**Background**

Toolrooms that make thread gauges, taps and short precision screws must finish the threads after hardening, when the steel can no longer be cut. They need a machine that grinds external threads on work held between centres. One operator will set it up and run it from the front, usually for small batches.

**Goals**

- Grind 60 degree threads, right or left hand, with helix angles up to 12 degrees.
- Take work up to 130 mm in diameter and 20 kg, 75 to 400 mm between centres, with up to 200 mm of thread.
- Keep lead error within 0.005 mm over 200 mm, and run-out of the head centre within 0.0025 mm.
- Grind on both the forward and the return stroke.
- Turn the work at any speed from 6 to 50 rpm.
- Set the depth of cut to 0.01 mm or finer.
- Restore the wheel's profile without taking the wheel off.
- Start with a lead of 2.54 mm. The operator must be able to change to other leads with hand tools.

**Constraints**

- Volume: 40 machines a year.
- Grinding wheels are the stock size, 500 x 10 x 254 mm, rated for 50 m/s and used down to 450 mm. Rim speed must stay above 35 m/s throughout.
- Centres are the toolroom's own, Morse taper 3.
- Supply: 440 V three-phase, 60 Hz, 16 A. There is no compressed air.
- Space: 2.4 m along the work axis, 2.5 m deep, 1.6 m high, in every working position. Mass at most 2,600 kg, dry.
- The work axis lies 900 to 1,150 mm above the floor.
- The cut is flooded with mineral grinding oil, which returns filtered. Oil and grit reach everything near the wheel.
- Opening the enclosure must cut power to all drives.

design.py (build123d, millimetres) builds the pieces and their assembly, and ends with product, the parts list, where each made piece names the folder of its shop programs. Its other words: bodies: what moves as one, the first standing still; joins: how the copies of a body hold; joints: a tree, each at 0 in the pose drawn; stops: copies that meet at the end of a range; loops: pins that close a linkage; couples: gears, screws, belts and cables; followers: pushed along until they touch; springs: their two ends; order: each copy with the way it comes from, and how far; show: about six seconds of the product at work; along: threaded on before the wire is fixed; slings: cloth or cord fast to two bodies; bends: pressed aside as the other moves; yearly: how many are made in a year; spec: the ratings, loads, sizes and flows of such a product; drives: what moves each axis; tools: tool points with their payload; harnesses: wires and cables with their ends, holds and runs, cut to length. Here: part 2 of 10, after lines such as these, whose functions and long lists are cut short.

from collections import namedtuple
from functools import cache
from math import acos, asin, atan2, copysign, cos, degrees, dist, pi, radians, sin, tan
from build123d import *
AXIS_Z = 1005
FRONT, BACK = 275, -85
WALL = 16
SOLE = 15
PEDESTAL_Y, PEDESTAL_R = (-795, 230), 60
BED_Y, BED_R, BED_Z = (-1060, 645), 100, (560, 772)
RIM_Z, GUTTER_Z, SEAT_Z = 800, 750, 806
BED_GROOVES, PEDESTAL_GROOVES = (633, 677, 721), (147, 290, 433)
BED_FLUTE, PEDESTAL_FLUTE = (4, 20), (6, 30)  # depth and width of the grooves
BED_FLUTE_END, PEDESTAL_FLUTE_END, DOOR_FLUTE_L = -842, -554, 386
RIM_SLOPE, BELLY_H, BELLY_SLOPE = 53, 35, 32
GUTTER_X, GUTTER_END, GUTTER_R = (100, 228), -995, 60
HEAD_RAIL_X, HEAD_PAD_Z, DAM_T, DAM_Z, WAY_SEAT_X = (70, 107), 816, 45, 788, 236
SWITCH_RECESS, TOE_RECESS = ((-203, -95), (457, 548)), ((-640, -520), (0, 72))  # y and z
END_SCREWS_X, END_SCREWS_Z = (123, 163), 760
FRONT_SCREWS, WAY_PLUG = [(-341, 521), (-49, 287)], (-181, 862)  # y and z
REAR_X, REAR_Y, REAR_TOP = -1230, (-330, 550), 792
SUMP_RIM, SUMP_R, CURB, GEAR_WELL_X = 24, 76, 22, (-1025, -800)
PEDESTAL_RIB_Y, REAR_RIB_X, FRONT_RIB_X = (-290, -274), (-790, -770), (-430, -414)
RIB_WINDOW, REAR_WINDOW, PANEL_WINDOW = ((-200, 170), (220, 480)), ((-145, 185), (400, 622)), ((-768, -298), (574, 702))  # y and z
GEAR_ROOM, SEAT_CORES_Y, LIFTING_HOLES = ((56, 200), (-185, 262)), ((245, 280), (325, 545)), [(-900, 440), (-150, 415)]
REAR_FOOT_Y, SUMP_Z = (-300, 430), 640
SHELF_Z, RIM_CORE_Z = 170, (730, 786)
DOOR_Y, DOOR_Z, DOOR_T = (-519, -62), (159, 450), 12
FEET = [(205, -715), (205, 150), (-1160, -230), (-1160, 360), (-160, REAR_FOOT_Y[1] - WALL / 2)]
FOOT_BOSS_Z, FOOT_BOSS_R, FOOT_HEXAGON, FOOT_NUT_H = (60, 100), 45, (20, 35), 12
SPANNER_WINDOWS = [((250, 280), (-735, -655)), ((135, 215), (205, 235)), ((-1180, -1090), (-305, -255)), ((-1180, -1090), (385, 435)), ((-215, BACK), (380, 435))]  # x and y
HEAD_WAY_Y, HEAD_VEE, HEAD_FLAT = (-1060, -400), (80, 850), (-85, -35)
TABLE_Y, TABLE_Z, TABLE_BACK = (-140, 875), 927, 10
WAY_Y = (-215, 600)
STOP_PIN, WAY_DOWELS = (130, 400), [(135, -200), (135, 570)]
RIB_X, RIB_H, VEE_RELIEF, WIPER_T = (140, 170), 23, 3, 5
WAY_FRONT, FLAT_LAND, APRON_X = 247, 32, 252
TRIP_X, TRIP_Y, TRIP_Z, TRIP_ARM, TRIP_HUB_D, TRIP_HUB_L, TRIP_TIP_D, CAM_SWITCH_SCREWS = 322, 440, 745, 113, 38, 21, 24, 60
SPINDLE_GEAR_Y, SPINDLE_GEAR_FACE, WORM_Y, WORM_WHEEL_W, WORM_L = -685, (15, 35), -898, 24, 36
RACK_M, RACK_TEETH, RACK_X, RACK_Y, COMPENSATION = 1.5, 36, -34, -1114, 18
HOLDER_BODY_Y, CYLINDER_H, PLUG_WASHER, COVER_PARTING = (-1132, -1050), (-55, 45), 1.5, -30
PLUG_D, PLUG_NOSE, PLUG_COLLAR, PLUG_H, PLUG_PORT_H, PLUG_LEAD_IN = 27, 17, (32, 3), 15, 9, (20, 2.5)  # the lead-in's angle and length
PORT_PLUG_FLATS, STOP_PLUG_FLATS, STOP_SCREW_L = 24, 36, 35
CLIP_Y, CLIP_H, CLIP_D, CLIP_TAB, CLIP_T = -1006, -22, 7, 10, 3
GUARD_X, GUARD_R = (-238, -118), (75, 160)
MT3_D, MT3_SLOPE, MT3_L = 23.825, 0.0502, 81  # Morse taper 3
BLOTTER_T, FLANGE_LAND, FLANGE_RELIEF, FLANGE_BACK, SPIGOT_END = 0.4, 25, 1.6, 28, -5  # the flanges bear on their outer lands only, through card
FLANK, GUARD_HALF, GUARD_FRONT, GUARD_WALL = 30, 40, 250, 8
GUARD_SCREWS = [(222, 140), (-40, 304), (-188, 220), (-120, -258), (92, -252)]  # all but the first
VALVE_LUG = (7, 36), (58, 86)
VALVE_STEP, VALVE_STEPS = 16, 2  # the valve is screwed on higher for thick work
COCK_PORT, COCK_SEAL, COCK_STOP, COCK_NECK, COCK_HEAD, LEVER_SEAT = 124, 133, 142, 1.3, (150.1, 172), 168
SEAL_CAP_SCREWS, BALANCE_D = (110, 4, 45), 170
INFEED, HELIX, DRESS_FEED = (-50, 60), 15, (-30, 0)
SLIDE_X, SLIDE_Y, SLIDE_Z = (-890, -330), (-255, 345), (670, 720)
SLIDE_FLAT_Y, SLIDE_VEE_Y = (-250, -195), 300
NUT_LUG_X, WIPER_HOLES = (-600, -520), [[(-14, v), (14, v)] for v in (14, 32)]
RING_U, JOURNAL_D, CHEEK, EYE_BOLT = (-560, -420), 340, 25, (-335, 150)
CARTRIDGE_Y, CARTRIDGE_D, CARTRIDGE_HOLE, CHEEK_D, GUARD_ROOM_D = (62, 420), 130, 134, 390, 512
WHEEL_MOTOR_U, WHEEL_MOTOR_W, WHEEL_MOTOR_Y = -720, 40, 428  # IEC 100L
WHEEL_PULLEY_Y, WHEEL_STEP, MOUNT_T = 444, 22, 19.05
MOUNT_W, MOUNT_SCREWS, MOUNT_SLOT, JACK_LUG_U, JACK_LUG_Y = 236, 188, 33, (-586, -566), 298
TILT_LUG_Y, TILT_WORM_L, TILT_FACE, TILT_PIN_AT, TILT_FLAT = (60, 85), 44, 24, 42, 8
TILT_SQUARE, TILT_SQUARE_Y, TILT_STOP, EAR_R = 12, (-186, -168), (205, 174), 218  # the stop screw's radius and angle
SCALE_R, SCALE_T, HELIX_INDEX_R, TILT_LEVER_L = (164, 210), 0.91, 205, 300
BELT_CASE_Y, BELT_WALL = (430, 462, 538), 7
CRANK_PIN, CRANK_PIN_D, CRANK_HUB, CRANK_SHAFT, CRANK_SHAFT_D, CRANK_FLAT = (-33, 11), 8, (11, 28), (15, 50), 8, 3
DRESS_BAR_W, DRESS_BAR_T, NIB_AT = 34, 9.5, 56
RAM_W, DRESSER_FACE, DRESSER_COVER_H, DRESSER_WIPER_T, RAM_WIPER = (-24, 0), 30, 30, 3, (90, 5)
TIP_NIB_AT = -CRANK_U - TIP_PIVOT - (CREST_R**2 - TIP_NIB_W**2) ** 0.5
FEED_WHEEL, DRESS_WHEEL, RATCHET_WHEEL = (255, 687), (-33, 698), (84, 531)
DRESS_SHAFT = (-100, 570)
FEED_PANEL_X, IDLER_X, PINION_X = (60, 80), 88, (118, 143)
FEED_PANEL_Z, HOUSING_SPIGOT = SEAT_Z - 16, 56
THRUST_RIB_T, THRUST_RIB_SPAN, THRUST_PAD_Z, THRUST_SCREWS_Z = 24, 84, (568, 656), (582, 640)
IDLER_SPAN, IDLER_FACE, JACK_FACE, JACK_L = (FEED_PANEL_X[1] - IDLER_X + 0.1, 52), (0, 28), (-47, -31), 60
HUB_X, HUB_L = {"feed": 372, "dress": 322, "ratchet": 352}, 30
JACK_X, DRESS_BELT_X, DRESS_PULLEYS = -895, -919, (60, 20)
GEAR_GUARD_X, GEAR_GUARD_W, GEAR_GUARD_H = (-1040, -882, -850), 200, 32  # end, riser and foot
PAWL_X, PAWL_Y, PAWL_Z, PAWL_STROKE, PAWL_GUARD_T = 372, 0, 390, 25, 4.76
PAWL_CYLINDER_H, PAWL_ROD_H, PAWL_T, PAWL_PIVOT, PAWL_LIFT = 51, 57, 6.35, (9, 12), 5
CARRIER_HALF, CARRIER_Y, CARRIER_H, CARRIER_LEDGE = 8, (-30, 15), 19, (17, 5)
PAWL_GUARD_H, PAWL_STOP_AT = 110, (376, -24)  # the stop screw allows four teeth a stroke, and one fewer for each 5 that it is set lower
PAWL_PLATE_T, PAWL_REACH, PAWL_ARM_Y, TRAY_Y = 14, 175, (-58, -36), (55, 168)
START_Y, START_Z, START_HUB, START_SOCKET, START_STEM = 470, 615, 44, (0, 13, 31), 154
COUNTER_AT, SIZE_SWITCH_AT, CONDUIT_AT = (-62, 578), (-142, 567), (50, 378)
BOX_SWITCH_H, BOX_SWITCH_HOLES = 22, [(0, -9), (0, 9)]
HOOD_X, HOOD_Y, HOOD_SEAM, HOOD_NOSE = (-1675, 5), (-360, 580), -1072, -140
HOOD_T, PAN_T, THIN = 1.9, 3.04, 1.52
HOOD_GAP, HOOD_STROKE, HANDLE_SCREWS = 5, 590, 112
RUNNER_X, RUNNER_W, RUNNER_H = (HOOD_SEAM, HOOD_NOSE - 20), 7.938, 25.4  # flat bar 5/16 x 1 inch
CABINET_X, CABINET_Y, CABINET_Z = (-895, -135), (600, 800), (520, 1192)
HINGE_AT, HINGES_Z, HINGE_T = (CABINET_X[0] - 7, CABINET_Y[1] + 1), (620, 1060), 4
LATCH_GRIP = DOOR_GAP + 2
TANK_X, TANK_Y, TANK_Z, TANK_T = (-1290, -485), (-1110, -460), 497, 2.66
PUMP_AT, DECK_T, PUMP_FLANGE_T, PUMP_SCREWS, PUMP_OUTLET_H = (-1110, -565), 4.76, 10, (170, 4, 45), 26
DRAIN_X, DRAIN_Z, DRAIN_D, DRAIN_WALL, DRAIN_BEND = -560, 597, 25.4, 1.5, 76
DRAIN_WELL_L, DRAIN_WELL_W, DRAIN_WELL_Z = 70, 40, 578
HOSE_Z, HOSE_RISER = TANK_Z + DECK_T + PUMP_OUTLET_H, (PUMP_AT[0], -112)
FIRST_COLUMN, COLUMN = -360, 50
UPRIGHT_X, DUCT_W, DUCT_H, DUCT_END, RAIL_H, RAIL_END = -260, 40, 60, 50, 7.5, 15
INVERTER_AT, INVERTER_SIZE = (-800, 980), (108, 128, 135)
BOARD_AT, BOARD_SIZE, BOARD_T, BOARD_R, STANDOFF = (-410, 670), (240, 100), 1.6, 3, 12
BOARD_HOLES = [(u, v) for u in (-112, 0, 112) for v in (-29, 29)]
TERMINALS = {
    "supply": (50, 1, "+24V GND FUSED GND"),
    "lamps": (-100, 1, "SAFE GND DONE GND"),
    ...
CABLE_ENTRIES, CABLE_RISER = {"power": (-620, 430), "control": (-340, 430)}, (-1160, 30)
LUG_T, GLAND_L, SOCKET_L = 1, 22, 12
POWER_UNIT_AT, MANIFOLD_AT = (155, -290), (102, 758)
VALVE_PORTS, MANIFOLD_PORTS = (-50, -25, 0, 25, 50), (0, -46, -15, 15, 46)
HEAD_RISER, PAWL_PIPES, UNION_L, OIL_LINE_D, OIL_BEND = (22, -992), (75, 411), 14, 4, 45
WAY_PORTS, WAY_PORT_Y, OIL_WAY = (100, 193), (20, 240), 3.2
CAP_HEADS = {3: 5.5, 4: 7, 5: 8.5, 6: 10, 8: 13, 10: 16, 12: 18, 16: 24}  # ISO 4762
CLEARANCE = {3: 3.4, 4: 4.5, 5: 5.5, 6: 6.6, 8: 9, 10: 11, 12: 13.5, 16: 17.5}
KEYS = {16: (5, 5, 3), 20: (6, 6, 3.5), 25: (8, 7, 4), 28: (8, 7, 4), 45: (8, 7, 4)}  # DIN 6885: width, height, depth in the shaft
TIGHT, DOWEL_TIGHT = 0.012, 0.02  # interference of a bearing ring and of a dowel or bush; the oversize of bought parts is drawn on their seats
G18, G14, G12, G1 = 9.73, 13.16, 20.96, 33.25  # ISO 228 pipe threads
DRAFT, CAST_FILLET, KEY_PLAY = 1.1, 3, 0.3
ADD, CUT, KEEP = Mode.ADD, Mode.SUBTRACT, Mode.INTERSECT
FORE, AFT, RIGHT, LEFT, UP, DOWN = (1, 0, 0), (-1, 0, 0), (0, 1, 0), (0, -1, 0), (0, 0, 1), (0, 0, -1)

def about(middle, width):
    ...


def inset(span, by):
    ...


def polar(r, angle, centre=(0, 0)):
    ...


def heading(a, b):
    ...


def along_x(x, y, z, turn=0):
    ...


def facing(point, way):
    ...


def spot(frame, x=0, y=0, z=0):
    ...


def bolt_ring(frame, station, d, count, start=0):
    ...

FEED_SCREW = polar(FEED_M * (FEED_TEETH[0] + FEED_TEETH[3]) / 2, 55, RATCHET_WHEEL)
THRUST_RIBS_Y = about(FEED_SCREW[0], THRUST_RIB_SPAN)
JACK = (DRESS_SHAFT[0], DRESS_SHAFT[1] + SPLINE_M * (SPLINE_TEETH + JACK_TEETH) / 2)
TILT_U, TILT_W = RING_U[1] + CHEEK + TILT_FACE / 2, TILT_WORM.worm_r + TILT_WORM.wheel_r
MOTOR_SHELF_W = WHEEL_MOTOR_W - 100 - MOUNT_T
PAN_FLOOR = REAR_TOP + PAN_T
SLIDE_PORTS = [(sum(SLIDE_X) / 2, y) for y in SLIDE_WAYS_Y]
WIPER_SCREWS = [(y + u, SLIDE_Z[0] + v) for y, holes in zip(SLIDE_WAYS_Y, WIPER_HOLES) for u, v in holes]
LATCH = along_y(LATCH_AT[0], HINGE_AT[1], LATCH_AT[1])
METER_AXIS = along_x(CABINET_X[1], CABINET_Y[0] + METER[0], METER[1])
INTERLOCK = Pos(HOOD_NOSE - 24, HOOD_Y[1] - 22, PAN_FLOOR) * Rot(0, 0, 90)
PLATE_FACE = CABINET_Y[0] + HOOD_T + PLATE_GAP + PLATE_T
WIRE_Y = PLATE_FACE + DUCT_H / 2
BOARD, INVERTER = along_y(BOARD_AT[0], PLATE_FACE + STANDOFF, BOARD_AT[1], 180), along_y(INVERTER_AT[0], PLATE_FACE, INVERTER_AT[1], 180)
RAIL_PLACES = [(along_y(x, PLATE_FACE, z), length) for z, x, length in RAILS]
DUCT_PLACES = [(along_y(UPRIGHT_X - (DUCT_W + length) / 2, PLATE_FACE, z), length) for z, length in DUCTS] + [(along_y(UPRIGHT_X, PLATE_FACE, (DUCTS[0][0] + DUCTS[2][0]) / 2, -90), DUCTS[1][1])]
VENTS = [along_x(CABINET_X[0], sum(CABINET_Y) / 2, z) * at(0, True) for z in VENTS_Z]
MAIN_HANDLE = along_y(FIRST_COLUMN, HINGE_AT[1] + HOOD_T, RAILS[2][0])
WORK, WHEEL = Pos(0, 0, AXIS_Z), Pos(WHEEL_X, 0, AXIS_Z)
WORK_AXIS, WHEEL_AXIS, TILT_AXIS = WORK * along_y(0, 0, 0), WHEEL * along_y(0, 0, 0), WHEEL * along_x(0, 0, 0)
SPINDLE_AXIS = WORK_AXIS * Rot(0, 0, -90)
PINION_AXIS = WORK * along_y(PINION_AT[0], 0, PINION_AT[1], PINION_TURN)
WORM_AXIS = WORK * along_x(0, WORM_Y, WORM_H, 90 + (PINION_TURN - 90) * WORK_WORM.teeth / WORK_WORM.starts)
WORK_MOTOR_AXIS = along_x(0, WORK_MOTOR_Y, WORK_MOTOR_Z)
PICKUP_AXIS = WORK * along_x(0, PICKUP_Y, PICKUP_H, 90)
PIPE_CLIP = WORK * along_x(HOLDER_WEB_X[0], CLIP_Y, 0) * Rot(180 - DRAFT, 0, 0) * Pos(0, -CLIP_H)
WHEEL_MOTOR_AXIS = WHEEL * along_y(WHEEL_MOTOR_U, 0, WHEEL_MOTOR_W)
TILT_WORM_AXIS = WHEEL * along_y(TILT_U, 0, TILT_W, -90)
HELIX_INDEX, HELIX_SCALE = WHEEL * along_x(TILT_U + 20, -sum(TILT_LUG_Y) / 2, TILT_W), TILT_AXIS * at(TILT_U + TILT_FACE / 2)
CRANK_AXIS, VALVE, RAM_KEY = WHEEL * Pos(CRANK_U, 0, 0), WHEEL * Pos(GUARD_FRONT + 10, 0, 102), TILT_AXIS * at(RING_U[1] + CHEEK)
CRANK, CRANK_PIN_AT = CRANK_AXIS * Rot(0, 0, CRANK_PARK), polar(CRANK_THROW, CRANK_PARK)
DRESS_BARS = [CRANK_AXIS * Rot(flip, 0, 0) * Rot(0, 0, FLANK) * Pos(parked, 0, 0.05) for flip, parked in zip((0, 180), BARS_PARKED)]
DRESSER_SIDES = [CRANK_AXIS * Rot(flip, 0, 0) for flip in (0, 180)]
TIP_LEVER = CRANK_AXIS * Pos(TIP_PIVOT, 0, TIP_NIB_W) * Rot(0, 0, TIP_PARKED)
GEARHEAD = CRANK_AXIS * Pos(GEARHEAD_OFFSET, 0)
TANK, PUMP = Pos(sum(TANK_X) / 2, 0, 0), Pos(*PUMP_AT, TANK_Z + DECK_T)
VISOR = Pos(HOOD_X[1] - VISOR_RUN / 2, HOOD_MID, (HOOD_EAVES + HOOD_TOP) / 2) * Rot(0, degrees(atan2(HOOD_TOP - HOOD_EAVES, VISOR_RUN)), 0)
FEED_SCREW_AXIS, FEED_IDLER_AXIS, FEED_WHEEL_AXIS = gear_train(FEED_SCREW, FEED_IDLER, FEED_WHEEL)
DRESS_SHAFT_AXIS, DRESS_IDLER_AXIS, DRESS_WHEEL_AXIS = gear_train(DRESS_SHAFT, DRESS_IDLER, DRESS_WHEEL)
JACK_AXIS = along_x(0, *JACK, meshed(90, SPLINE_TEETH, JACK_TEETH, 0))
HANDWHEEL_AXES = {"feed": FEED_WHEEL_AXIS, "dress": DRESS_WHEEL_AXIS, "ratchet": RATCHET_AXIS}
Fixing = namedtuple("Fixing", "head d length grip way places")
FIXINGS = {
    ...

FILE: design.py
    "pawl cylinder": Fixing("Cap", 5, 60, PAWL_CYLINDER_H, DOWN, [(PAWL_X + k, PAWL_Y + k, PAWL_Z + PAWL_CYLINDER_H) for k in (-13, 13)]),
    "pawl": Fixing("Cap", 4, 12, 4, DOWN, [(PAWL_X, PAWL_Y, PAWL_Z + PAWL_ROD_H + 4)]),
    "pawl stop": Fixing("Cap", 6, 30, 21, DOWN, [(*PAWL_STOP_AT, PAWL_Z + PAWL_ROD_H + CARRIER_H + PAWL_STROKE + 30)]),
    "pawl guard": Fixing("Cap", 6, 16, PAWL_GUARD_T, AFT, [(FRONT + PAWL_REACH + PAWL_GUARD_T, PAWL_ARM_Y[1], z) for z in (444, 468)]),
    "counter": Fixing("Cap", 5, 16, 6, AFT, [(FRONT + 6, -18, z) for z in (575, 600)]),
    "size switch": Fixing("Cap", 4, 30, BOX_SWITCH_H, AFT, [spot(along_x(FRONT, *SIZE_SWITCH_AT), *p, BOX_SWITCH_H) for p in BOX_SWITCH_HOLES]),
    "oil manifold": Fixing("Cap", 5, 30, 20, AFT, [(FRONT + 20, MANIFOLD_AT[0] + k, MANIFOLD_AT[1]) for k in (-30, 30)]),
    "rear wipers": Fixing("Cap", 4, 12, WIPER_T, FORE, [(SLIDE_X[0] - WIPER_T, y, z) for y, z in WIPER_SCREWS]),
    "front wipers": Fixing("Cap", 4, 12, WIPER_T, AFT, [(SLIDE_X[1] + WIPER_T, y, z) for y, z in WIPER_SCREWS]),
    "gear guard": Fixing("Button", 5, 10, THIN, DOWN, [(GEAR_GUARD_X[1] + 14, y, SLIDE_Z[1] + THIN) for y in about(JACK[0], GEAR_GUARD_W - 40)]),
    "ring cap": Fixing("Cap", 16, 70, 45, DOWN, [spot(WHEEL, u, y, 45) for u in (-530, -450) for y in (-218, 218)]),
    "tilt stop": Fixing("Cap", 10, 16, 0, AFT, [spot(TILT_AXIS, *polar(*TILT_STOP), RING_U[1] - 2)]),
    "tilt segment": Fixing("Cap", 10, 40, TILT_FACE + SCALE_T, AFT, [spot(TILT_AXIS, *polar(178, a), TILT_U + TILT_FACE / 2 + SCALE_T) for a in (75, 90, 105)]),
    "helix index": Fixing("Button", 3, 8, THIN, AFT, [spot(HELIX_INDEX, 0, v, THIN) for v in (-7, 4)]),
    "tilt ratchet": Fixing("Cap", 6, 10, 1.6, RIGHT, [spot(TILT_WORM_AXIS, z=TILT_SQUARE_Y[0] - 1.6)]),
    "tilt handwheel": Fixing("Set", 6, 10, 0, DOWN, [spot(TILT_WORM_AXIS, TILT_FLAT + 10, 0, -95)]),
    "tilt pointer": Fixing("Cap", 4, 12, THIN, DOWN, [spot(WHEEL, TILT_U - k, -sum(TILT_LUG_Y) / 2, TILT_W + 20 + THIN) for k in (0, 16)]),
    "jack pulley": Fixing("Cap", 5, 30, 21, FORE, bolt_ring(JACK_AXIS, JACK_X + JACK_FACE[0], 46, 3)),
    "cartridge clamp": Fixing("Cap", 10, 50, 29, AFT, [spot(WHEEL, 27, y, 104) for y in (120, 240, 360)]),
    "front seal cap": Fixing("Cap", 6, 16, 5, RIGHT, bolt_ring(WHEEL_AXIS, CARTRIDGE_Y[0] - 5, *SEAL_CAP_SCREWS)),
    "rear seal cap": Fixing("Cap", 6, 16, 5, LEFT, bolt_ring(WHEEL_AXIS, CARTRIDGE_Y[1] + 5, *SEAL_CAP_SCREWS)),
    "wheel flange": Fixing("Cap", 8, 35, FLANGE_BACK + SPIGOT_END, RIGHT, bolt_ring(WHEEL_AXIS, -FLANGE_BACK, 230, 6)),  # tightened crosswise to 6 N m
    "balance": Fixing("Set", 8, 8, 0, RIGHT, bolt_ring(WHEEL_AXIS, 2 - FLANGE_BACK, BALANCE_D, 3)),
    "wheel guard": Fixing("Cap", 8, 40, 28, RIGHT, bolt_ring(WHEEL_AXIS, GUARD_HALF - GUARD_WALL, 160, 4, 45)),
    "guard cover": Fixing("Button", 6, 20, GUARD_WALL, RIGHT, [spot(WHEEL, u, -GUARD_HALF - GUARD_WALL, w) for u, w in GUARD_SCREWS]),
    "coolant valve": Fixing("Cap", 6, 25, 13, AFT, [spot(VALVE, 3, 26, k * VALVE_STEP) for k in (1, 3)]),
    "cock": Fixing("Cap", 5, 8, 0, AFT, [spot(VALVE, 10, 0, COCK_STOP)]),
    "cock lever": Fixing("Cap", 4, 12, 5, DOWN, [spot(VALVE, 0, 0, LEVER_SEAT + 5)]),
    "belt case": Fixing("Button", 6, 16, BELT_WALL, LEFT, bolt_ring(WHEEL_AXIS, BELT_CASE_Y[0] + BELT_WALL, 164, 4, 45)),
    "belt cover": Fixing("Cap", 8, 90, 76, LEFT, [spot(WHEEL, u, BELT_CASE_Y[2], w) for u, w in ((-180, 10), (-540, 30))]),
    "wheel motor": Fixing("Cap", 10, 30, 21, UP, [spot(WHEEL, WHEEL_MOTOR_U + k, WHEEL_MOTOR_Y - y, WHEEL_MOTOR_W - 107) for k in (-80, 80) for y in (63, 203)]),
    "motor mount": Fixing("Hex", 10, 40, MOUNT_T + 2, DOWN, [spot(WHEEL, u, y, WHEEL_MOTOR_W - 98) for u in about(WHEEL_MOTOR_U, MOUNT_SCREWS) for y in (180, 410)]),
    "belt jack": Fixing("Hex", 10, 50, 14, AFT, [spot(WHEEL, WHEEL_MOTOR_U + MOUNT_W / 2 + 50, JACK_LUG_Y, MOTOR_SHELF_W + MOUNT_T / 2)]),
    "ram key": Fixing("Cap", 6, 16, 8, AFT, [spot(RAM_KEY, y, -58, 8) for y in (-16, 16)]),
    "dresser cap": Fixing("Cap", 8, 25, 9, FORE, bolt_ring(TILT_AXIS, RING_U[0] - CHEEK - 9, 102, 3, 90)),
    "dresser cover": Fixing("Cap", 5, 35, 24, DOWN, [spot(CRANK_AXIS, u, y, 24) for u in (-12, 12) for y in (-47, 47)]),
    **{f"{name} wiper": Fixing("Button", 3, 8, DRESSER_WIPER_T, AFT, [spot(side, DRESSER_FACE + DRESSER_WIPER_T, y, 10) for y in (-30, 45)]) for name, side in zip(("upper", "lower"), DRESSER_SIDES)},
    "dresser motor": Fixing("Cap", 4, 40, 32, DOWN, bolt_ring(GEARHEAD, 62, 70, 4, 45)),
    **{f"nib {n + 1}": Fixing("Set", 4, 4, 0, tuple(-Plane(bar).x_dir), [spot(bar, NIB_AT + 7, -11, DRESS_BAR_T / 2)]) for n, bar in enumerate(DRESS_BARS)},
    "nib 3": Fixing("Set", 4, 4, 0, tuple(Plane(TIP_LEVER).y_dir), [spot(TIP_LEVER, TIP_NIB_AT - 19, -7)]),
    "dresser crank": Fixing("Set", 4, 8, 0, tuple(Plane(CRANK).x_dir), [spot(CRANK, -CRANK_FLAT - 8, 0, CRANK_HUB[1] - 7)]),
    "dresser pulley": Fixing("Set", 4, 8, 0, DOWN, [spot(WHEEL, -609, 0, 12)]),
    "pan": Fixing("Cap", 8, 16, PAN_T, DOWN, [(x, y, PAN_FLOOR) for x in (-200, -650, -1020) for y in (REAR_Y[0] + 12, REAR_Y[1] - 12)] + [(REAR_X + 12, y, PAN_FLOOR) for y in (-150, 110, 370)]),
    "rear hood": Fixing("Button", 5, 12, HOOD_T + PAN_T, DOWN, [(x, y, PAN_FLOOR + HOOD_T) for x in (-1620, -1280) for y in (HOOD_Y[0] + 24, HOOD_Y[1] - 24)]),
    "hood stops": Fixing("Cap", 5, 10, PAN_T, DOWN, [(RUNNER_X[0] - HOOD_STROKE - CAP_HEADS[5] / 2, y, PAN_FLOOR) for y in inset(HOOD_Y, -4)]),
    "hood front stops": Fixing("Cap", 5, 10, PAN_T, DOWN, [(RUNNER_X[1] + CAP_HEADS[5] / 2, y, PAN_FLOOR) for y in inset(HOOD_Y, -4)]),
    "interlock": Fixing("Cap", 4, 25, BOX_SWITCH_H, DOWN, [spot(INTERLOCK, *p, BOX_SWITCH_H) for p in BOX_SWITCH_HOLES]),
    "hood handle": Fixing("Button", 5, 10, HOOD_T, tuple(Plane(VISOR).z_dir), [spot(VISOR, 0, y, -HOOD_T) for y in about(0, HANDLE_SCREWS)]),
    "cabinet": Fixing("Cap", 10, 20, HOOD_T, LEFT, [(x, CABINET_Y[0] + HOOD_T, z) for x in (-800, -230) for z in (590, 755)]),
    "hinges": Fixing("Button", 5, 10, HINGE_T + HOOD_T, FORE, [(CABINET_X[0] - HINGE_T, HINGE_AT[1] - 22, z - k) for z in HINGES_Z for k in (10, 30)]),
    "meter": Fixing("Button", 3, 16, 10, AFT, bolt_ring(METER_AXIS, 10, 95, 3, 90)),
    "latch cam": Fixing("Button", 5, 8, 0, RIGHT, [spot(LATCH, 0, 0, -LATCH_GRIP - 3)]),
    "rails": Fixing("Button", 5, 8, 1, LEFT, [spot(place, u, 0, 1) for place, length in RAIL_PLACES for u in about(0, length - 2 * RAIL_END)]),
    "ducts": Fixing("Button", 5, 8, 2, LEFT, [spot(place, u, 0, 2) for place, length in DUCT_PLACES for u in about(0, length - 2 * DUCT_END)]),
    "inverter": Fixing("Button", 5, 10, 4, LEFT, [spot(INVERTER, u, v, 4) for u in (-44, 44) for v in (-72, 72)]),
    "board": Fixing("Button", 3, 8, BOARD_T, LEFT, [spot(BOARD, *p, BOARD_T) for p in BOARD_HOLES]),
    "vents": Fixing("Cap", 4, 12, 6, FORE, [spot(vent, u, v, 6) for vent in VENTS for u in (-51, 51) for v in (-51, 51)]),
    "main handle": Fixing("Cap", 4, 12, 6, LEFT, bolt_ring(MAIN_HANDLE, 6, 68, 2, 45)),
    "base earth": Fixing("Cap", 6, 10, LUG_T, LEFT, [(-730, REAR_FOOT_Y[1] + LUG_T, 400)]),
    "terminal box": Fixing("Button", 5, 10, 4, DOWN, [spot(WORK_MOTOR_AXIS, 46, 202, x) for x in (0, 60)]),
    "pump": Fixing("Cap", 8, 25, PUMP_FLANGE_T + DECK_T, DOWN, bolt_ring(PUMP, PUMP_FLANGE_T, *PUMP_SCREWS)),
    "pipe clip": Fixing("Cap", 4, 12, CLIP_T, tuple(-Plane(PIPE_CLIP).z_dir), [spot(PIPE_CLIP, -CLIP_TAB, 0, CLIP_T)]),
    "bed end": Fixing("Button", 5, 10, 0, RIGHT, [(x, BED_Y[0], END_SCREWS_Z) for x in END_SCREWS_X]),
    "base front": Fixing("Button", 5, 10, 0, AFT, [(FRONT, *p) for p in FRONT_SCREWS]),
    "way front": Fixing("Set", 8, 8, 0, AFT, [(WAY_FRONT, *WAY_PLUG)]),
    "valve lug": Fixing("Cap", 8, 16, 0, LEFT, [spot(VALVE, 22, VALVE_LUG[0][1], VALVE_LUG[1][1] - 9)]),
}
BOLTED = ("tail bearing", "rear hood", "hood stops", "hood front stops")  # through sheet, with lock nuts

# ---- Ports M8x1 of the oil pipes: the middle of the face and the way out
PORTS = {
    "power unit": [((POWER_UNIT_AT[0] + k, POWER_UNIT_AT[1], SHELF_Z + 230), UP) for k in VALVE_PORTS],
    "compensator top": [((RACK_X, RACK_Y + PORT_PLUG_FLATS / 2, AXIS_Z + CYLINDER_H[1] + PLUG_PORT_H), RIGHT)],
    "compensator bottom": [((RACK_X, RACK_Y + STOP_PLUG_FLATS / 2, AXIS_Z + CYLINDER_H[0] - PLUG_PORT_H), RIGHT)],
    "pawl cylinder": [((PAWL_X, PAWL_Y + 19, PAWL_Z + h), RIGHT) for h in (10, 40)],
    "manifold": [((FRONT, MANIFOLD_AT[0] + k, MANIFOLD_AT[1] - 3), AFT) for k in MANIFOLD_PORTS],
    "table ways": [((x, y, SEAT_Z), DOWN) for x, y in zip(WAY_PORTS, WAY_PORT_Y)],
    "slide ways": [((*p, SUMP_Z - WALL), DOWN) for p in SLIDE_PORTS],
}


def column(k):
    return FIRST_COLUMN - k * COLUMN


# ---- Glands: thread, the middle of the seat, the way out
FLOOR_GLANDS = {
    **{name: (20, (column(k), WIRE_Y, CABINET_Z[0]), DOWN) for k, name in enumerate(("wheel", "coolant", "oil", "mains"), 4)},
    "work": (20, (INVERTER_AT[0], PLATE_FACE + 110, CABINET_Z[0]), DOWN),
    "earth": (12, (column(8), WIRE_Y, CABINET_Z[0]), DOWN),
    **{name: (20 if name == "panel" else 12, (BOARD_AT[0] - u, PLATE_FACE + 18, CABINET_Z[0]), DOWN) for name, (u, edge, _) in TERMINALS.items() if edge < 0},
}
BASE_GLANDS = {
    "wheel riser": (20, (CABLE_RISER[0], CABLE_RISER[1] + 20, SUMP_Z + CURB), UP),
    "dresser riser": (12, (CABLE_RISER[0], CABLE_RISER[1] - 25, SUMP_Z + CURB), UP),
    "coolant exit": (20, (PUMP_AT[0] + 60, REAR_FOOT_Y[0], HOSE_Z), LEFT),
}
GLANDS = FLOOR_GLANDS | BASE_GLANDS

# ---- Eyes for cable ties, cast inside the base: foot, the way off the wall, the way of the cables, their bundle's diameter
EYE_H = 20
EYES = {
    **{f"{name} entry": ((x, REAR_FOOT_Y[1] - WALL / 2, z - 35), UP, LEFT, 24) for name, (x, z) in CABLE_ENTRIES.items()},
    "rear rib": ((sum(REAR_RIB_X) / 2, RIB_WINDOW[0][1], 400), LEFT, AFT, 18),
    "front rib": ((sum(FRONT_RIB_X) / 2, RIB_WINDOW[0][1], 300), LEFT, FORE, 18),
    "sill": ((BACK + WALL / 2, -60, RIB_WINDOW[1][0]), UP, FORE, 18),
    "left wall": ((BACK + WALL, -440, 320), FORE, LEFT, 10),
    "window": ((BACK + WALL / 2, RIB_WINDOW[0][1], 370), LEFT, FORE, 22),
    "right wall": ((30, PEDESTAL_Y[1] - WALL, 490), LEFT, UP, 11),
    "hose": ((HOSE_RISER[0] + 29, HOSE_RISER[1], SUMP_Z + 3), AFT, UP, 19),
    "right end": ((60, 330, BED_Z[0] - 5), UP, RIGHT, 11),
    "back wall": ((BACK + WALL, -60, 505), FORE, LEFT, 19),
    "ceiling": ((110, -250, GUTTER_Z - WALL), DOWN, FORE, 17),
    "switches": ((150, START_Y, BED_Z[0] - 5), UP, FORE, 11),
    "pan": ((HOOD_NOSE - 24, REAR_Y[1], 595), RIGHT, UP, 6),
    "oil ceiling": ((60, -560, GUTTER_Z - WALL), DOWN, LEFT, 7),
    "oil riser": ((HEAD_RISER[0], -880, GUTTER_Z - WALL), DOWN, LEFT, 7),
    "oil front": ((FRONT - WALL, -10, 470), AFT, RIGHT, 9),
    "oil upright": ((FRONT - WALL, 135, 620), AFT, UP, 9),
    **{f"oil {name}": ((x, 100, RIB_WINDOW[1][1]), DOWN, AFT, 7) for name, x in (("window", BACK + WALL / 2), ("rib", sum(FRONT_RIB_X) / 2))},
}
HOSE_EYE = (spot(WHEEL, sum(RING_U) / 2, *polar(JOURNAL_D / 2 + 22, 52)), (0, *polar(1, 52)), FORE, 19)  # on the ring cap

# ---- M12 sockets of motors and valves (IEC 61076-2): foot and way out
SOCKETS = {
    "Wheel motor": [(spot(WHEEL_MOTOR_AXIS, -50, -122, 330), AFT)],
    "Dresser motor": [(spot(GEARHEAD, -28, 0, 107), AFT)],
    "Coolant pump": [((PUMP_AT[0] + 30, PUMP_AT[1] - 94, TANK_Z + 160), FORE)],
    "Power unit": [((POWER_UNIT_AT[0] + x, POWER_UNIT_AT[1] + y, SHELF_Z + z), AFT) for x, y, z in ((-35, 105, 155), (-65, 0, 200))],
}

# ---- Keys: shaft diameter, length, the shaft's axis, the key's middle on it
KEYED = {
    "spindle gear": (45, 25, SPINDLE_AXIS, SPINDLE_GEAR_Y + 14),
    "worm wheel": (25, 25, PINION_AXIS, WORM_Y - 13),
    "worm pulley": (16, 25, WORM_AXIS, -176),
    "work motor": (28, 40, WORK_MOTOR_AXIS, -176),
    "pickup": (16, 16, PICKUP_AXIS, 134),
    "wheel pulley": (28, 40, WHEEL_AXIS, 466),
    "wheel motor": (28, 40, WHEEL_MOTOR_AXIS, 466),
    "feed screw": (25, 18, FEED_SCREW_AXIS, 102),
    "dress shaft": (25, 18, DRESS_SHAFT_AXIS, 102),
    **{name: (20, 20, axis, HUB_X[name] + 15) for name, axis in HANDWHEEL_AXES.items()},
}


# =====================================================================================================
# Features
def across(axis, station):
    """The sketch plane square to an axis; its coordinates are (y, z), (x, z) or (x, y)."""
    return {"X": Plane.YZ.offset(station), "Y": Plane.XZ.offset(-station), "Z": Plane.XY.offset(station)}[axis]


def outline(plane, corners):
    """A polygon of (u, v) or (u, v, radius) corners."""
    with BuildSketch(plane) as sketch:
        Polygon(*[c[:2] for c in corners], align=None)
        for u, v, *radius in corners:
            if radius and radius[0]:
                fillet(sketch.vertices().sort_by_distance((u, v, 0))[0], radius[0])
    return sketch.sketch


def rect(u, v, r=0):
    return [(u[0], v[0], r), (u[1], v[0], r), (u[1], v[1], r), (u[0], v[1], r)]


def octagon(u, v, c):
    """A rectangle with its corners chamfered by c."""
    (u0, u1), (v0, v1) = u, v
    return [(u0 + c, v0), (u1 - c, v0), (u1, v0 + c), (u1, v1 - c), (u1 - c, v1), (u0 + c, v1), (u0, v1 - c), (u0, v0 + c)]


def both_sides(half):
    """An outline that is symmetric about u = 0."""
    return half + [(-u, *rest) for u, *rest in reversed(half)]


def push(sketch, axis, span, mode=ADD):
    extrude(sketch, amount=span[1] - span[0], dir={"X": FORE, "Y": RIGHT, "Z": UP}[axis], mode=mode)


def prism(axis, span, corners, mode=ADD):
    push(outline(across(axis, span[0]), corners), axis, span, mode)


def drafted(axis, span, parting, section, mode=ADD, angle=DRAFT):
    """A cast prism that narrows each way from the parting; the section is a sketch there, or its corners."""
    sketch = outline(across(axis, parting), section) if isinstance(section, list) else section
    for end in span:
        if end != parting:
            way = Vector({"X": FORE, "Y": RIGHT, "Z": UP}[axis]) * (end - parting)
            face = sketch.face() if sketch.face().normal_at().dot(way) > 0 else -sketch.face()
            body = Solid.extrude(face, way)
            add(body.draft([f for f in body.faces() if abs(f.normal_at().dot(way)) < 1e-3], Plane(face), angle), mode=mode)


def boss(place, span, d):
    """A cast boss that narrows from the first end of its span to the second."""
    turned([(0, span[0]), (d / 2 + abs(span[1] - span[0]) * tan(radians(2)), span[0]), (d / 2, span[1]), (0, span[1])], axis=place)


def blend(casting, r=CAST_FILLET):
    """Fillets the inside corners of a casting."""
    normals = {}
    for face in casting.faces():
        for edge in face.edges():
            normals.setdefault(edge, []).append(face.normal_at(edge @ 0.5))
    fillet([edge for edge, n in normals.items() if n[0].dot(n[-1]) < 0.9 and casting.is_inside(edge @ 0.5 + (n[0] - n[-1]) / 10)], r)


def block(x, y, z, mode=ADD, r=0):
    prism("Z", z, rect(x, y, r), mode)


def rounds(axis, span, d, *places, mode=ADD):
    with BuildSketch(across(axis, span[0])) as sketch:
        with Locations(*(places or [(0, 0)])):
            Circle(d / 2)
    push(sketch.sketch, axis, span, mode)


def bores(axis, span, d, *places):
    rounds(axis, span, d, *places, mode=CUT)


def hexagon(span, flats, mode=ADD):
    with BuildSketch(across("Z", span[0])) as sketch:
        RegularPolygon(flats / 2, 6, major_radius=False)
    push(sketch.sketch, "Z", span, mode)


def rod(start, way, length, d):
    return Solid.make_cylinder(d / 2, length, Plane(start, z_dir=way))


def turned(corners, mode=ADD, axis=Location()):
    """A solid of revolution from (radius, station) corners."""
    revolve(outline(Plane.XZ, corners).moved(axis), Axis.Z.located(axis), mode=mode)


def stepped(start, *steps, bore=0, edge=0.5, mode=ADD, axis=Location()):
    """A shaft or ring from (diameter, end) steps, with its two ends chamfered."""
    corners, z = [], start
    for d, end in steps:
        corners += [(d / 2, z), (d / 2, end)]
        z = end
    if edge:
        first, last = corners[0][0], corners[-1][0]
        corners = [(first - edge, start), (first, start + edge), *corners[1:-1], (last, z - edge), (last - edge, z)]
    turned([(bore / 2, start), *corners, (bore / 2, z)], mode, axis)


def wrap(plane, a, ra, b, rb):
    """The outline of a belt round two circles."""
    line, spread = heading(a, b), degrees(acos((ra - rb) / dist(a, b)))
    with BuildSketch(plane) as sketch:
        with BuildLine():
            first = ThreePointArc(polar(ra, line + spread, a), polar(ra, line + 180, a), polar(ra, line - spread, a))
            second = ThreePointArc(polar(rb, line - spread, b), polar(rb, line, b), polar(rb, line + spread, b))
            Line(first @ 1, second @ 0)
            Line(second @ 1, first @ 0)
        make_face()
    return sketch.sketch


def oval(axis, span, a, ra, b, rb, mode=ADD):
    push(wrap(across(axis, span[0]), a, ra, b, rb), axis, span, mode)


def folded(path, t, r):
    """The section of bent sheet that lies left of a path; r is the inside radius unless a corner gives its own."""
    ways = [heading(a, b) for a, b in zip(path, path[1:])]
    near, far = [], []
    for k, (u, v, *own) in enumerate(path):
        before, after = ways[max(k - 1, 0)], ways[min(k, len(ways) - 1)]
        turn, inner = (after - before + 180) % 360 - 180, own[0] if own else r
        radii = (0, 0) if abs(turn) < 1 else (inner + t, inner) if turn > 0 else (inner, inner + t)
        near.append((u, v, radii[0]))
        far.append((*polar(t / cos(radians(turn / 2)), before + 90 + turn / 2, (u, v)), radii[1]))
    return near + far[::-1]


def screw_holes(*joints, frame=Location(), sunk=0, seat=None):
    """Clearance holes of screwed joints, counterbored above the heads if sunk."""
    for f in map(FIXINGS.get, joints):
        add([frame.inverse() * rod(p, f.way, f.grip, CLEARANCE[f.d]) for p in f.places], mode=CUT)
        if sunk:
            add([frame.inverse() * rod(p, -Vector(f.way), sunk, seat or CAP_HEADS[f.d] + 1.5) for p in f.places], mode=CUT)


def tapped_holes(*joints, frame=Location(), past=None):
    """Tapped holes of screwed joints; they go on past the screw's tip."""
    holes = []
    for f in map(FIXINGS.get, joints):
        start = -4 if f.head == "Set" else f.grip - 1
        end = f.length + (past or (2 if f.head == "Set" else f.d / 2))
        holes += [frame.inverse() * rod(Vector(p) + Vector(f.way) * start, f.way, end - start, f.d) for p in f.places]
    add(holes, mode=CUT)


def oil_ports(name, depth, frame=Location(), drilling=OIL_WAY):
    """Tapped ports with a drilling behind each."""
    for d, length in ((8, 8), (drilling, depth)):
        add([frame.inverse() * rod(p, -Vector(way), length, d) for p, way in PORTS[name]], mode=CUT)


def tie_eye(foot, off, along):
    with BuildPart() as eye:
        prism("Y", about(0, 12), rect(about(0, 40), (-10, EYE_H), 6))
        prism("Y", about(0, 12), rect(about(0, 18), (1, EYE_H - 10), 3), CUT)
    return Plane(foot, x_dir=along, z_dir=off).location * eye.part

def sockets(name, frame):
    for place in SOCKETS[name]:
        axis = frame.inverse() * facing(*place)
        stepped(-2, (20, 3), (16, SOCKET_L), axis=axis)
        stepped(SOCKET_L - 9, (13, SOCKET_L), bore=9, edge=0, mode=CUT, axis=axis)


def relief(d, pitch, shoulder, way):
    """The undercut between a shoulder and the thread that lies on the side way of it (DIN 76)."""
    turned(rect((round(d / 2 - 0.75 * pitch, 1), d / 2 + 0.01), (shoulder, shoulder + way * (3 if pitch > 1.25 else 2))), CUT)


def seal_groove(bore, station, cord=2):
    """The groove of an O-ring that seals in a bore."""
    turned(rect((bore / 2 - 0.8 * cord, bore), about(station, 1.3 * cord)), CUT)


def keyseat(joint, run=0):
    """The seat of a parallel key; run lengthens it backward."""
    d, length, _, middle = KEYED[joint]
    width, _, depth = KEYS[d]
    with BuildSketch(across("X", d / 2 - depth)) as sketch:
        with Locations((0, middle - run / 2)):
            SlotOverall(length + run, width, rotation=90)
    push(sketch.sketch, "X", (0, depth), CUT)


def keyed_bore(d, span):
    width, height, depth = KEYS[d]
    bores("Z", span, d)
    block((0, d / 2 + height - depth + KEY_PLAY), about(0, width), span, CUT)


def teeth(module, count, station=0, shift=0, helix=0, play=0.08):
    """An involute gear's section, 20 degree pressure angle, with a tooth on +x."""
    slant = cos(radians(helix))
    pressure = atan2(tan(radians(20)), slant)
    pitch = module * count / (2 * slant)
    base, tip, root = pitch * cos(pressure), pitch + module * (1 + shift), pitch - module * (1.25 - shift)
    half_at_base = (pi / 2 + 2 * shift * tan(radians(20)) - play) / count + tan(pressure) - pressure
    start = max(base, root)
    flank = [(r, degrees(half_at_base - tan(acos(base / r)) + acos(base / r))) for r in (start + (tip - start) * k for k in (0, 0.15, 0.4, 0.7, 1))]
    with BuildSketch(across("Z", station)) as sketch:
        edges = []
        for k in range(count):
            a, step, foot = 360 * k / count, 360 / count, flank[0][1]
            for side in (-1, 1):
                edges.append(Edge.make_spline([Vector(*polar(r, a + side * half)) for r, half in flank]))
                if start > root:
                    edges.append(Edge.make_line(polar(root, a + side * foot), polar(start, a + side * foot)))
            edges.append(Edge.make_three_point_arc(polar(tip, a - flank[-1][1]), polar(tip, a), polar(tip, a + flank[-1][1])))
            edges.append(Edge.make_three_point_arc(polar(root, a + foot), polar(root, a + step / 2), polar(root, a + step - foot)))
        make_face(edges)
    return sketch.sketch


def spur(module, count, span, shift=0):
    push(teeth(module, count, span[0], shift), "Z", span)


def worm_wheel(gearing, width):
    """Right-handed helical teeth, symmetric about z = 0."""
    twist = degrees(width * tan(radians(gearing.angle)) / gearing.wheel_r)
    section = teeth(gearing.module, gearing.teeth, -width / 2, helix=gearing.angle, play=0.1).face().rotate(Axis.Z, -twist / 2)
    return Solid.extrude_linear_with_rotation(section, (0, 0, -width / 2), (0, 0, width), twist)


def worm_thread(gearing, middle, turns):
    """Cuts the right-handed thread of a worm; a groove crosses +x at its middle."""
    m, r, pitch = gearing.module, gearing.worm_r, gearing.lead / gearing.starts
    low, high = (pitch / 4 + 0.05 + h * tan(radians(20)) for h in (-1.2 * m, 1.2 * m))
    section = outline(Plane.XZ, [(r - 1.2 * m, -low), (r + 1.2 * m, -high), (r + 1.2 * m, high), (r - 1.2 * m, low)])
    groove = Solid.sweep(section.face(), Wire([Edge.make_helix(gearing.lead, gearing.lead, r)]), is_frenet=True)
    for k in range(-turns * gearing.starts, turns * gearing.starts):
        add(Pos(0, 0, middle + k * pitch) * groove, mode=CUT)


def notches(count, span, corners):
    """A ring of like cuts: ratchet teeth, belt grooves, the ticks of a dial."""
    cut = outline(across("Z", span[0]), corners).face()
    push([cut.rotate(Axis.Z, 360 * k / count) for k in range(count)], "Z", span, CUT)


def ticks(count, d, span):
    """Engraved vees with the graver's round root, 0.3 deep."""
    notches(count, span, [(d / 2 + 0.6, 1), (d / 2 - 0.4, 0, 0.25), (d / 2 + 0.6, -1)])


def morse_taper(mouth, way, depth=MT3_L + 3, d=MT3_D):
    """Morse taper 3, narrowing along way (+1 or -1 along z)."""
    return [(d / 2, mouth), ((d - depth * MT3_SLOPE) / 2, mouth + way * depth)]


def morse_socket(mouth, way):
    wide, narrow = morse_taper(mouth, way)
    turned([(0, mouth), wide, narrow, (0, narrow[1])], CUT)


def flute(plan, z, depth, height, keep):
    """A cast vee groove that runs round a plan, within the box keep."""
    with BuildPart() as band:
        block(*keep, about(z, height))
        floor = offset(outline(across("Z", z), plan), -depth, mode=Mode.PRIVATE)
        extrude(floor, amount=height / 2, both=True, taper=-degrees(atan2(depth + 1, height / 2)), mode=CUT)
    add(band.part, mode=CUT)


def flute_end(place, depth, height):
    """The round end of a cast vee groove, on the +x side of place."""
    revolve(outline(Plane.YZ, [(0, -depth), (0, 1), (-height / 2, 1)]).moved(place), Axis.Z.located(place), 180, mode=CUT)


# =====================================================================================================
# Base
DOOR_RECESS, FEED_PANEL_SEAT = rect(inset(DOOR_Y, -1.5), inset(DOOR_Z, -1.5), 6), rect((24, 70), (-155, 235), 10)
SLIDE_WAYS_X, SLIDE_VEE_H = (-960, -260), 28


@cache
def base_casting():
    pedestal = rect((BACK - 100, FRONT), PEDESTAL_Y, PEDESTAL_R)
    bed = rect((BACK - 150, FRONT), BED_Y, BED_R)
    rear = rect((REAR_X, BACK + 150), REAR_Y, BED_R)
    (vee_x, vee_z), (rail_back, rail_front), sump_y = HEAD_VEE, HEAD_RAIL_X, inset(REAR_Y, SUMP_RIM)

    with BuildPart() as wheel_bed:
        prism("Z", (BED_Z[0], REAR_TOP), rear)
        for z in BED_GROOVES:
            flute(rear, z, *BED_FLUTE, ((REAR_X - 10, BACK - 60), inset(REAR_Y, -10)))
        block((REAR_X, BACK + 100), REAR_FOOT_Y, (SOLE, BED_Z[0]), r=BED_R)
        block((BACK, FRONT), inset(REAR_Y, -10), (0, RIM_Z), CUT)
    with BuildPart() as base:
        # bed with its sloping rim, on the pedestal
        prism("Z", BED_Z, bed)
        extrude(outline(across("Z", BED_Z[1]), bed), amount=RIM_Z - BED_Z[1], taper=RIM_SLOPE)
        extrude(outline(across("Z", BED_Z[0]), bed), amount=-BELLY_H, taper=BELLY_SLOPE)
        prism("Z", (SOLE, BED_Z[0]), pedestal)
        # grooves; the lowest runs all round
        flute(pedestal, PEDESTAL_GROOVES[0], *PEDESTAL_FLUTE, (inset((BACK, FRONT), -10), inset(PEDESTAL_Y, -10)))
        for plan, heights, size, end in ((bed, BED_GROOVES, BED_FLUTE, BED_FLUTE_END), (pedestal, PEDESTAL_GROOVES[1:], PEDESTAL_FLUTE, PEDESTAL_FLUTE_END)):
            for z in heights:
                flute(plan, z, *size, (inset((BACK, FRONT), -10), (BED_Y[0] - 10, end)))
                flute_end(along_x(FRONT, end, z), *size)
        block((BACK - 200, BACK), inset(BED_Y, -10), (0, RIM_Z), CUT)
        add(wheel_bed.part)
        # gutter, workhead ways, seat of the table ways
        prism("Z", (GUTTER_Z, RIM_Z), [(GUTTER_X[0], GUTTER_END), (GUTTER_X[1], GUTTER_END, GUTTER_R), (GUTTER_X[1], WAY_Y[0]), (GUTTER_X[0], WAY_Y[0])], CUT)
        block((BACK, rail_front), (BED_Y[0], BED_Y[0] + DAM_T), (BED_Z[1] - 1, DAM_Z))
        block((BACK, rail_back), (BED_Y[0], BED_Y[0] + DAM_T), (DAM_Z, RIM_Z), CUT)
        block((HEAD_FLAT[1], GUTTER_X[0]), (BED_Y[0] + WALL, WAY_Y[0]), (GUTTER_Z, RIM_Z), CUT)
        prism("Y", HEAD_WAY_Y, [(rail_back, GUTTER_Z), (rail_front, GUTTER_Z), (rail_front, RIM_Z), *[(vee_x + x, vee_z - abs(x)) for x in (24, VEE_RELIEF, -VEE_RELIEF, -20)], (rail_back, HEAD_PAD_Z)])
        block((TABLE_BACK, WAY_SEAT_X), WAY_Y, (RIM_Z - 1, SEAT_Z))
        # sump under the wheel slide
        prism("Z", (SUMP_Z, RIM_Z), [(REAR_X + SUMP_RIM, sump_y[0], SUMP_R), (BACK - WALL, sump_y[0]), (BACK - WALL, sump_y[1]), (REAR_X + SUMP_RIM, sump_y[1], SUMP_R)], CUT)
        block((BACK - WALL, TABLE_BACK), sump_y, (GUTTER_Z, RIM_Z), CUT)
        block(SLIDE_WAYS_X, SLIDE_FLAT_Y, (SUMP_Z, SLIDE_Z[0]))
        prism("X", SLIDE_WAYS_X, [(SLIDE_VEE_Y + y, z) for y, z in both_sides([(32, SUMP_Z), *[(y, SLIDE_Z[0] + SLIDE_VEE_H - y) for y in (32, 4)]])])
        nut_well = (NUT_LUG_X[0] + INFEED[0], NUT_LUG_X[1] + INFEED[1]), about(FEED_SCREW[0], 110)
        gear_well = GEAR_WELL_X, about(JACK[0], 160)
        for x, y in (nut_well, gear_well):
            block(inset(x, -10), inset(y, -10), (SUMP_Z, SUMP_Z + CURB), r=20)
        # cores and ribs
        block(inset((BACK, FRONT), WALL), inset(PEDESTAL_Y, WALL), (SHELF_Z, BED_Z[0] + 20), CUT, PEDESTAL_R - WALL)
        for y in ((PEDESTAL_Y[0] + WALL, PEDESTAL_RIB_Y[0]), (PEDESTAL_RIB_Y[1], PEDESTAL_Y[1] - WALL)):
            block(inset((BACK, FRONT), WALL), y, (0, SHELF_Z - WALL), CUT, PEDESTAL_R - WALL)
        block(inset((BACK, FRONT), WALL), inset(BED_Y, WALL), (BED_Z[0] - 5, GUTTER_Z - WALL), CUT, BED_R - WALL)
        for y in SEAT_CORES_Y:
            block((TABLE_BACK + WALL, 225), y, RIM_CORE_Z, CUT, 15)
        prism("Y", (WAY_Y[0] + WALL, SEAT_CORES_Y[1][1]), [(216, RIM_CORE_Z[0]), (FRONT - WALL, RIM_CORE_Z[0]), (FRONT - WALL, 764, 6), (232, 784, 6), (216, 784, 6)], CUT)
        block((BACK + WALL, 245), (542, 607), (RIM_CORE_Z[0], 770), CUT, 32)
        for x, r in (((REAR_X + WALL, REAR_RIB_X[0]), BED_R - WALL), ((REAR_RIB_X[1], FRONT_RIB_X[0]), 30), ((FRONT_RIB_X[1], BACK), 30)):
            block(x, inset(REAR_FOOT_Y, WALL), (0, SUMP_Z - WALL), CUT, r)
            block(x, inset(REAR_Y, WALL), (BED_Z[0] + WALL, SUMP_Z - WALL), CUT, r)
        prism("X", (REAR_RIB_X[0] - 10, BACK + 30), rect(*RIB_WINDOW, 50), CUT)
        prism("X", (REAR_X - 1, REAR_X + 30), rect(*REAR_WINDOW, 20), CUT)
        for x, y in (nut_well, gear_well):
            block(x, y, (SUMP_Z - WALL - 1, SUMP_Z + 30), CUT, 10)
        block((nut_well[0][0] - 25, nut_well[0][0] + 20), about(FEED_SCREW[0], 90), (SUMP_Z - WALL - 1, SUMP_Z + 6), CUT)
        block((nut_well[0][0] - 35, nut_well[0][0]), about(FEED_SCREW[0], 110), (SUMP_Z + 6, SUMP_Z + CURB))
        for y in (FEED_SCREW[0] - 55, FEED_SCREW[0] + 45):
            block((nut_well[0][0] - 35, nut_well[0][0]), (y, y + 10), (SUMP_Z, SUMP_Z + 6))
        block((nut_well[0][0] - 35, nut_well[0][0] - 25), about(FEED_SCREW[0], 110), (SUMP_Z, SUMP_Z + 6))
        bores("X", (REAR_X - 1, BACK + 60), 46, FEED_SCREW, DRESS_SHAFT)
        # the sump drains from a well, so that the return pipe runs full before the oil reaches the curbs
        block(about(DRAIN_X, DRAIN_WELL_L + 2 * WALL), (REAR_Y[0] + WALL / 2, sump_y[0] + DRAIN_WELL_W + WALL), (DRAIN_WELL_Z - WALL, SUMP_Z - 1), r=8)
        block(about(DRAIN_X, DRAIN_WELL_L), (sump_y[0], sump_y[0] + DRAIN_WELL_W), (DRAIN_WELL_Z, SUMP_Z), CUT, 10)
        # seats for the feed works
        block(*GEAR_ROOM, (GUTTER_Z - 30, SEAT_Z), CUT, 12)
        block((FRONT - 8, FRONT), *SWITCH_RECESS, CUT)
        # door, control panel
        prism("X", (FRONT - 30, FRONT - WALL), rect(inset(DOOR_Y, -12), (SHELF_Z, DOOR_Z[1] + 12)))
        prism("X", (FRONT - 31, FRONT), rect(inset(DOOR_Y, 24), (SHELF_Z, DOOR_Z[1] - 20), 0), CUT)
        prism("X", (FRONT - 30, FRONT), rect(*PANEL_WINDOW, 10), CUT)
        block((FRONT - 4, FRONT), *TOE_RECESS, CUT)
        # bosses and pads
        front_corners = [(FRONT - WALL / 2, y, PEDESTAL_R) for y in inset(PEDESTAL_Y, WALL / 2)]
        rear_corners = [(REAR_X + WALL / 2, y, BED_R) for y in inset(REAR_FOOT_Y, WALL / 2)]
        for foot, (x, y, r) in zip(FEET, front_corners + rear_corners):
            u, v = (at_foot + copysign(FOOT_BOSS_R, at_foot - wall) for at_foot, wall in zip(foot, (x, y)))
            prism("Z", FOOT_BOSS_Z, [(x, y, r - WALL / 2), (u, y), (u, v, FOOT_BOSS_R), (x, v)])
        rounds("Z", (FOOT_BOSS_Z[0], FOOT_BOSS_Z[1] + 45), 56, FEET[-1])
        for window in SPANNER_WINDOWS:
            block(*window, (0, FOOT_BOSS_Z[0]), CUT)
        for y in THRUST_RIBS_Y:
            (low, high), pad, root = THRUST_PAD_Z, FEED_PANEL_X[0], BACK + WALL / 2
            prism("Y", about(y, THRUST_RIB_T), [(root, low), (pad, low), (pad, high), (pad - 20, high + 10), (pad - 20, GUTTER_Z - WALL / 2), (root, GUTTER_Z - WALL / 2)])
        rounds("Z", (GUTTER_Z, HEAD_PAD_Z), 44, *[p[:2] for p in FIXINGS["workhead"].places])
        rounds("Y", (REAR_Y[1] - 6, CABINET_Y[0]), 50, *[(x, z) for x, _, z in FIXINGS["cabinet"].places])
        rounds("X", (GUARD_X[1], BACK), 36, *[p[1:] for p in FIXINGS["guard lid"].places])
        rounds("Y", (REAR_Y[0] - 4, REAR_Y[0] + 6), 60, (DRAIN_X, DRAIN_Z))
        bores("Y", (REAR_FOOT_Y[0], REAR_FOOT_Y[0] + WALL), 30, (PUMP_AT[0], HOSE_Z))
        bores("Y", (REAR_FOOT_Y[1] - WALL, REAR_FOOT_Y[1]), 70, *CABLE_ENTRIES.values())
        block(about(CABLE_RISER[0], 44), about(CABLE_RISER[1], 84), (SUMP_Z, SUMP_Z + CURB), r=16)
        for floor, d, place in ((SUMP_Z, 56, HOSE_RISER), (GUTTER_Z, 18, HEAD_RISER)):
            rounds("Z", (floor, floor + CURB), d + 14, place)
            bores("Z", (floor - WALL, floor + CURB), d, place)
        add([tie_eye(*eye[:3]) for eye in EYES.values()])
        bores("Y", REAR_FOOT_Y, 60, *LIFTING_HOLES)
    return base.part


def make_base():
    with BuildPart() as base:
        add(base_casting())
        prism("Z", (FEED_PANEL_Z, SEAT_Z), FEED_PANEL_SEAT, CUT)
        prism("X", (FRONT - DOOR_T, FRONT), DOOR_RECESS, CUT)
        bores("X", (FRONT - 40, FRONT), HOUSING_SPIGOT, FEED_WHEEL, DRESS_WHEEL, RATCHET_WHEEL)
        # drilled and tapped holes
        bores("Z", (FOOT_BOSS_Z[0], FOOT_BOSS_Z[1] + 25), 24, *FEET)
        bores("X", (GUARD_X[1], GUARD_X[1] + 18), 8, *[p[1:] for p in FIXINGS["guard lid"].places])
        bores("Y", (REAR_Y[0] - 4, REAR_Y[0] + 30), G1, (DRAIN_X, DRAIN_Z))
        bores("X", (220, FRONT), 9, (TRIP_Y, TRIP_Z), (START_Y, START_Z), COUNTER_AT, SIZE_SWITCH_AT)
        bores("Z", (SEAT_Z - 20, SEAT_Z), 10 - DOWEL_TIGHT, *WAY_DOWELS)
        bores("X", (FRONT - WALL, FRONT), 30, PAWL_PIPES)
        bores("X", (195, FRONT), 13, *[p[1:] for p, _ in PORTS["manifold"]])
        oil_ports("slide ways", 75, drilling=5.5)
        bores("Y", (PEDESTAL_Y[0], PEDESTAL_Y[0] + 20), 25, CONDUIT_AT)
        bores("Z", (SEAT_Z - 20, SEAT_Z), 14, STOP_PIN)
        tapped_holes("door", "rear cover", "control panel", "upper plate", "data plate", "oil plate", "power unit", "way plate", "workhead", "trip switch", "start switch", "limit switch")
        for d, seat, way in BASE_GLANDS.values():
            stepped(-40, (d - 1.5, -WALL), (d, 0), edge=0, mode=CUT, axis=facing(seat, way))
        tapped_holes("motor plate", "base earth", past=12)
        tapped_holes("feed panel", "feed thrust", "feed housing", "dress housing", "ratchet housing", "pawl bracket", "counter", "size switch", "oil manifold", "pan", "cabinet", "bed end", "base front")
    return base.part


def make_levelling_foot():
    with BuildPart() as foot:
        stepped(0, (100, SOLE - 3), (24, FOOT_BOSS_Z[1] + 10), edge=1)
        hexagon(FOOT_HEXAGON, 36)
    return foot.part


DOOR = Pos(FRONT, sum(DOOR_Y) / 2, DOOR_Z[0])
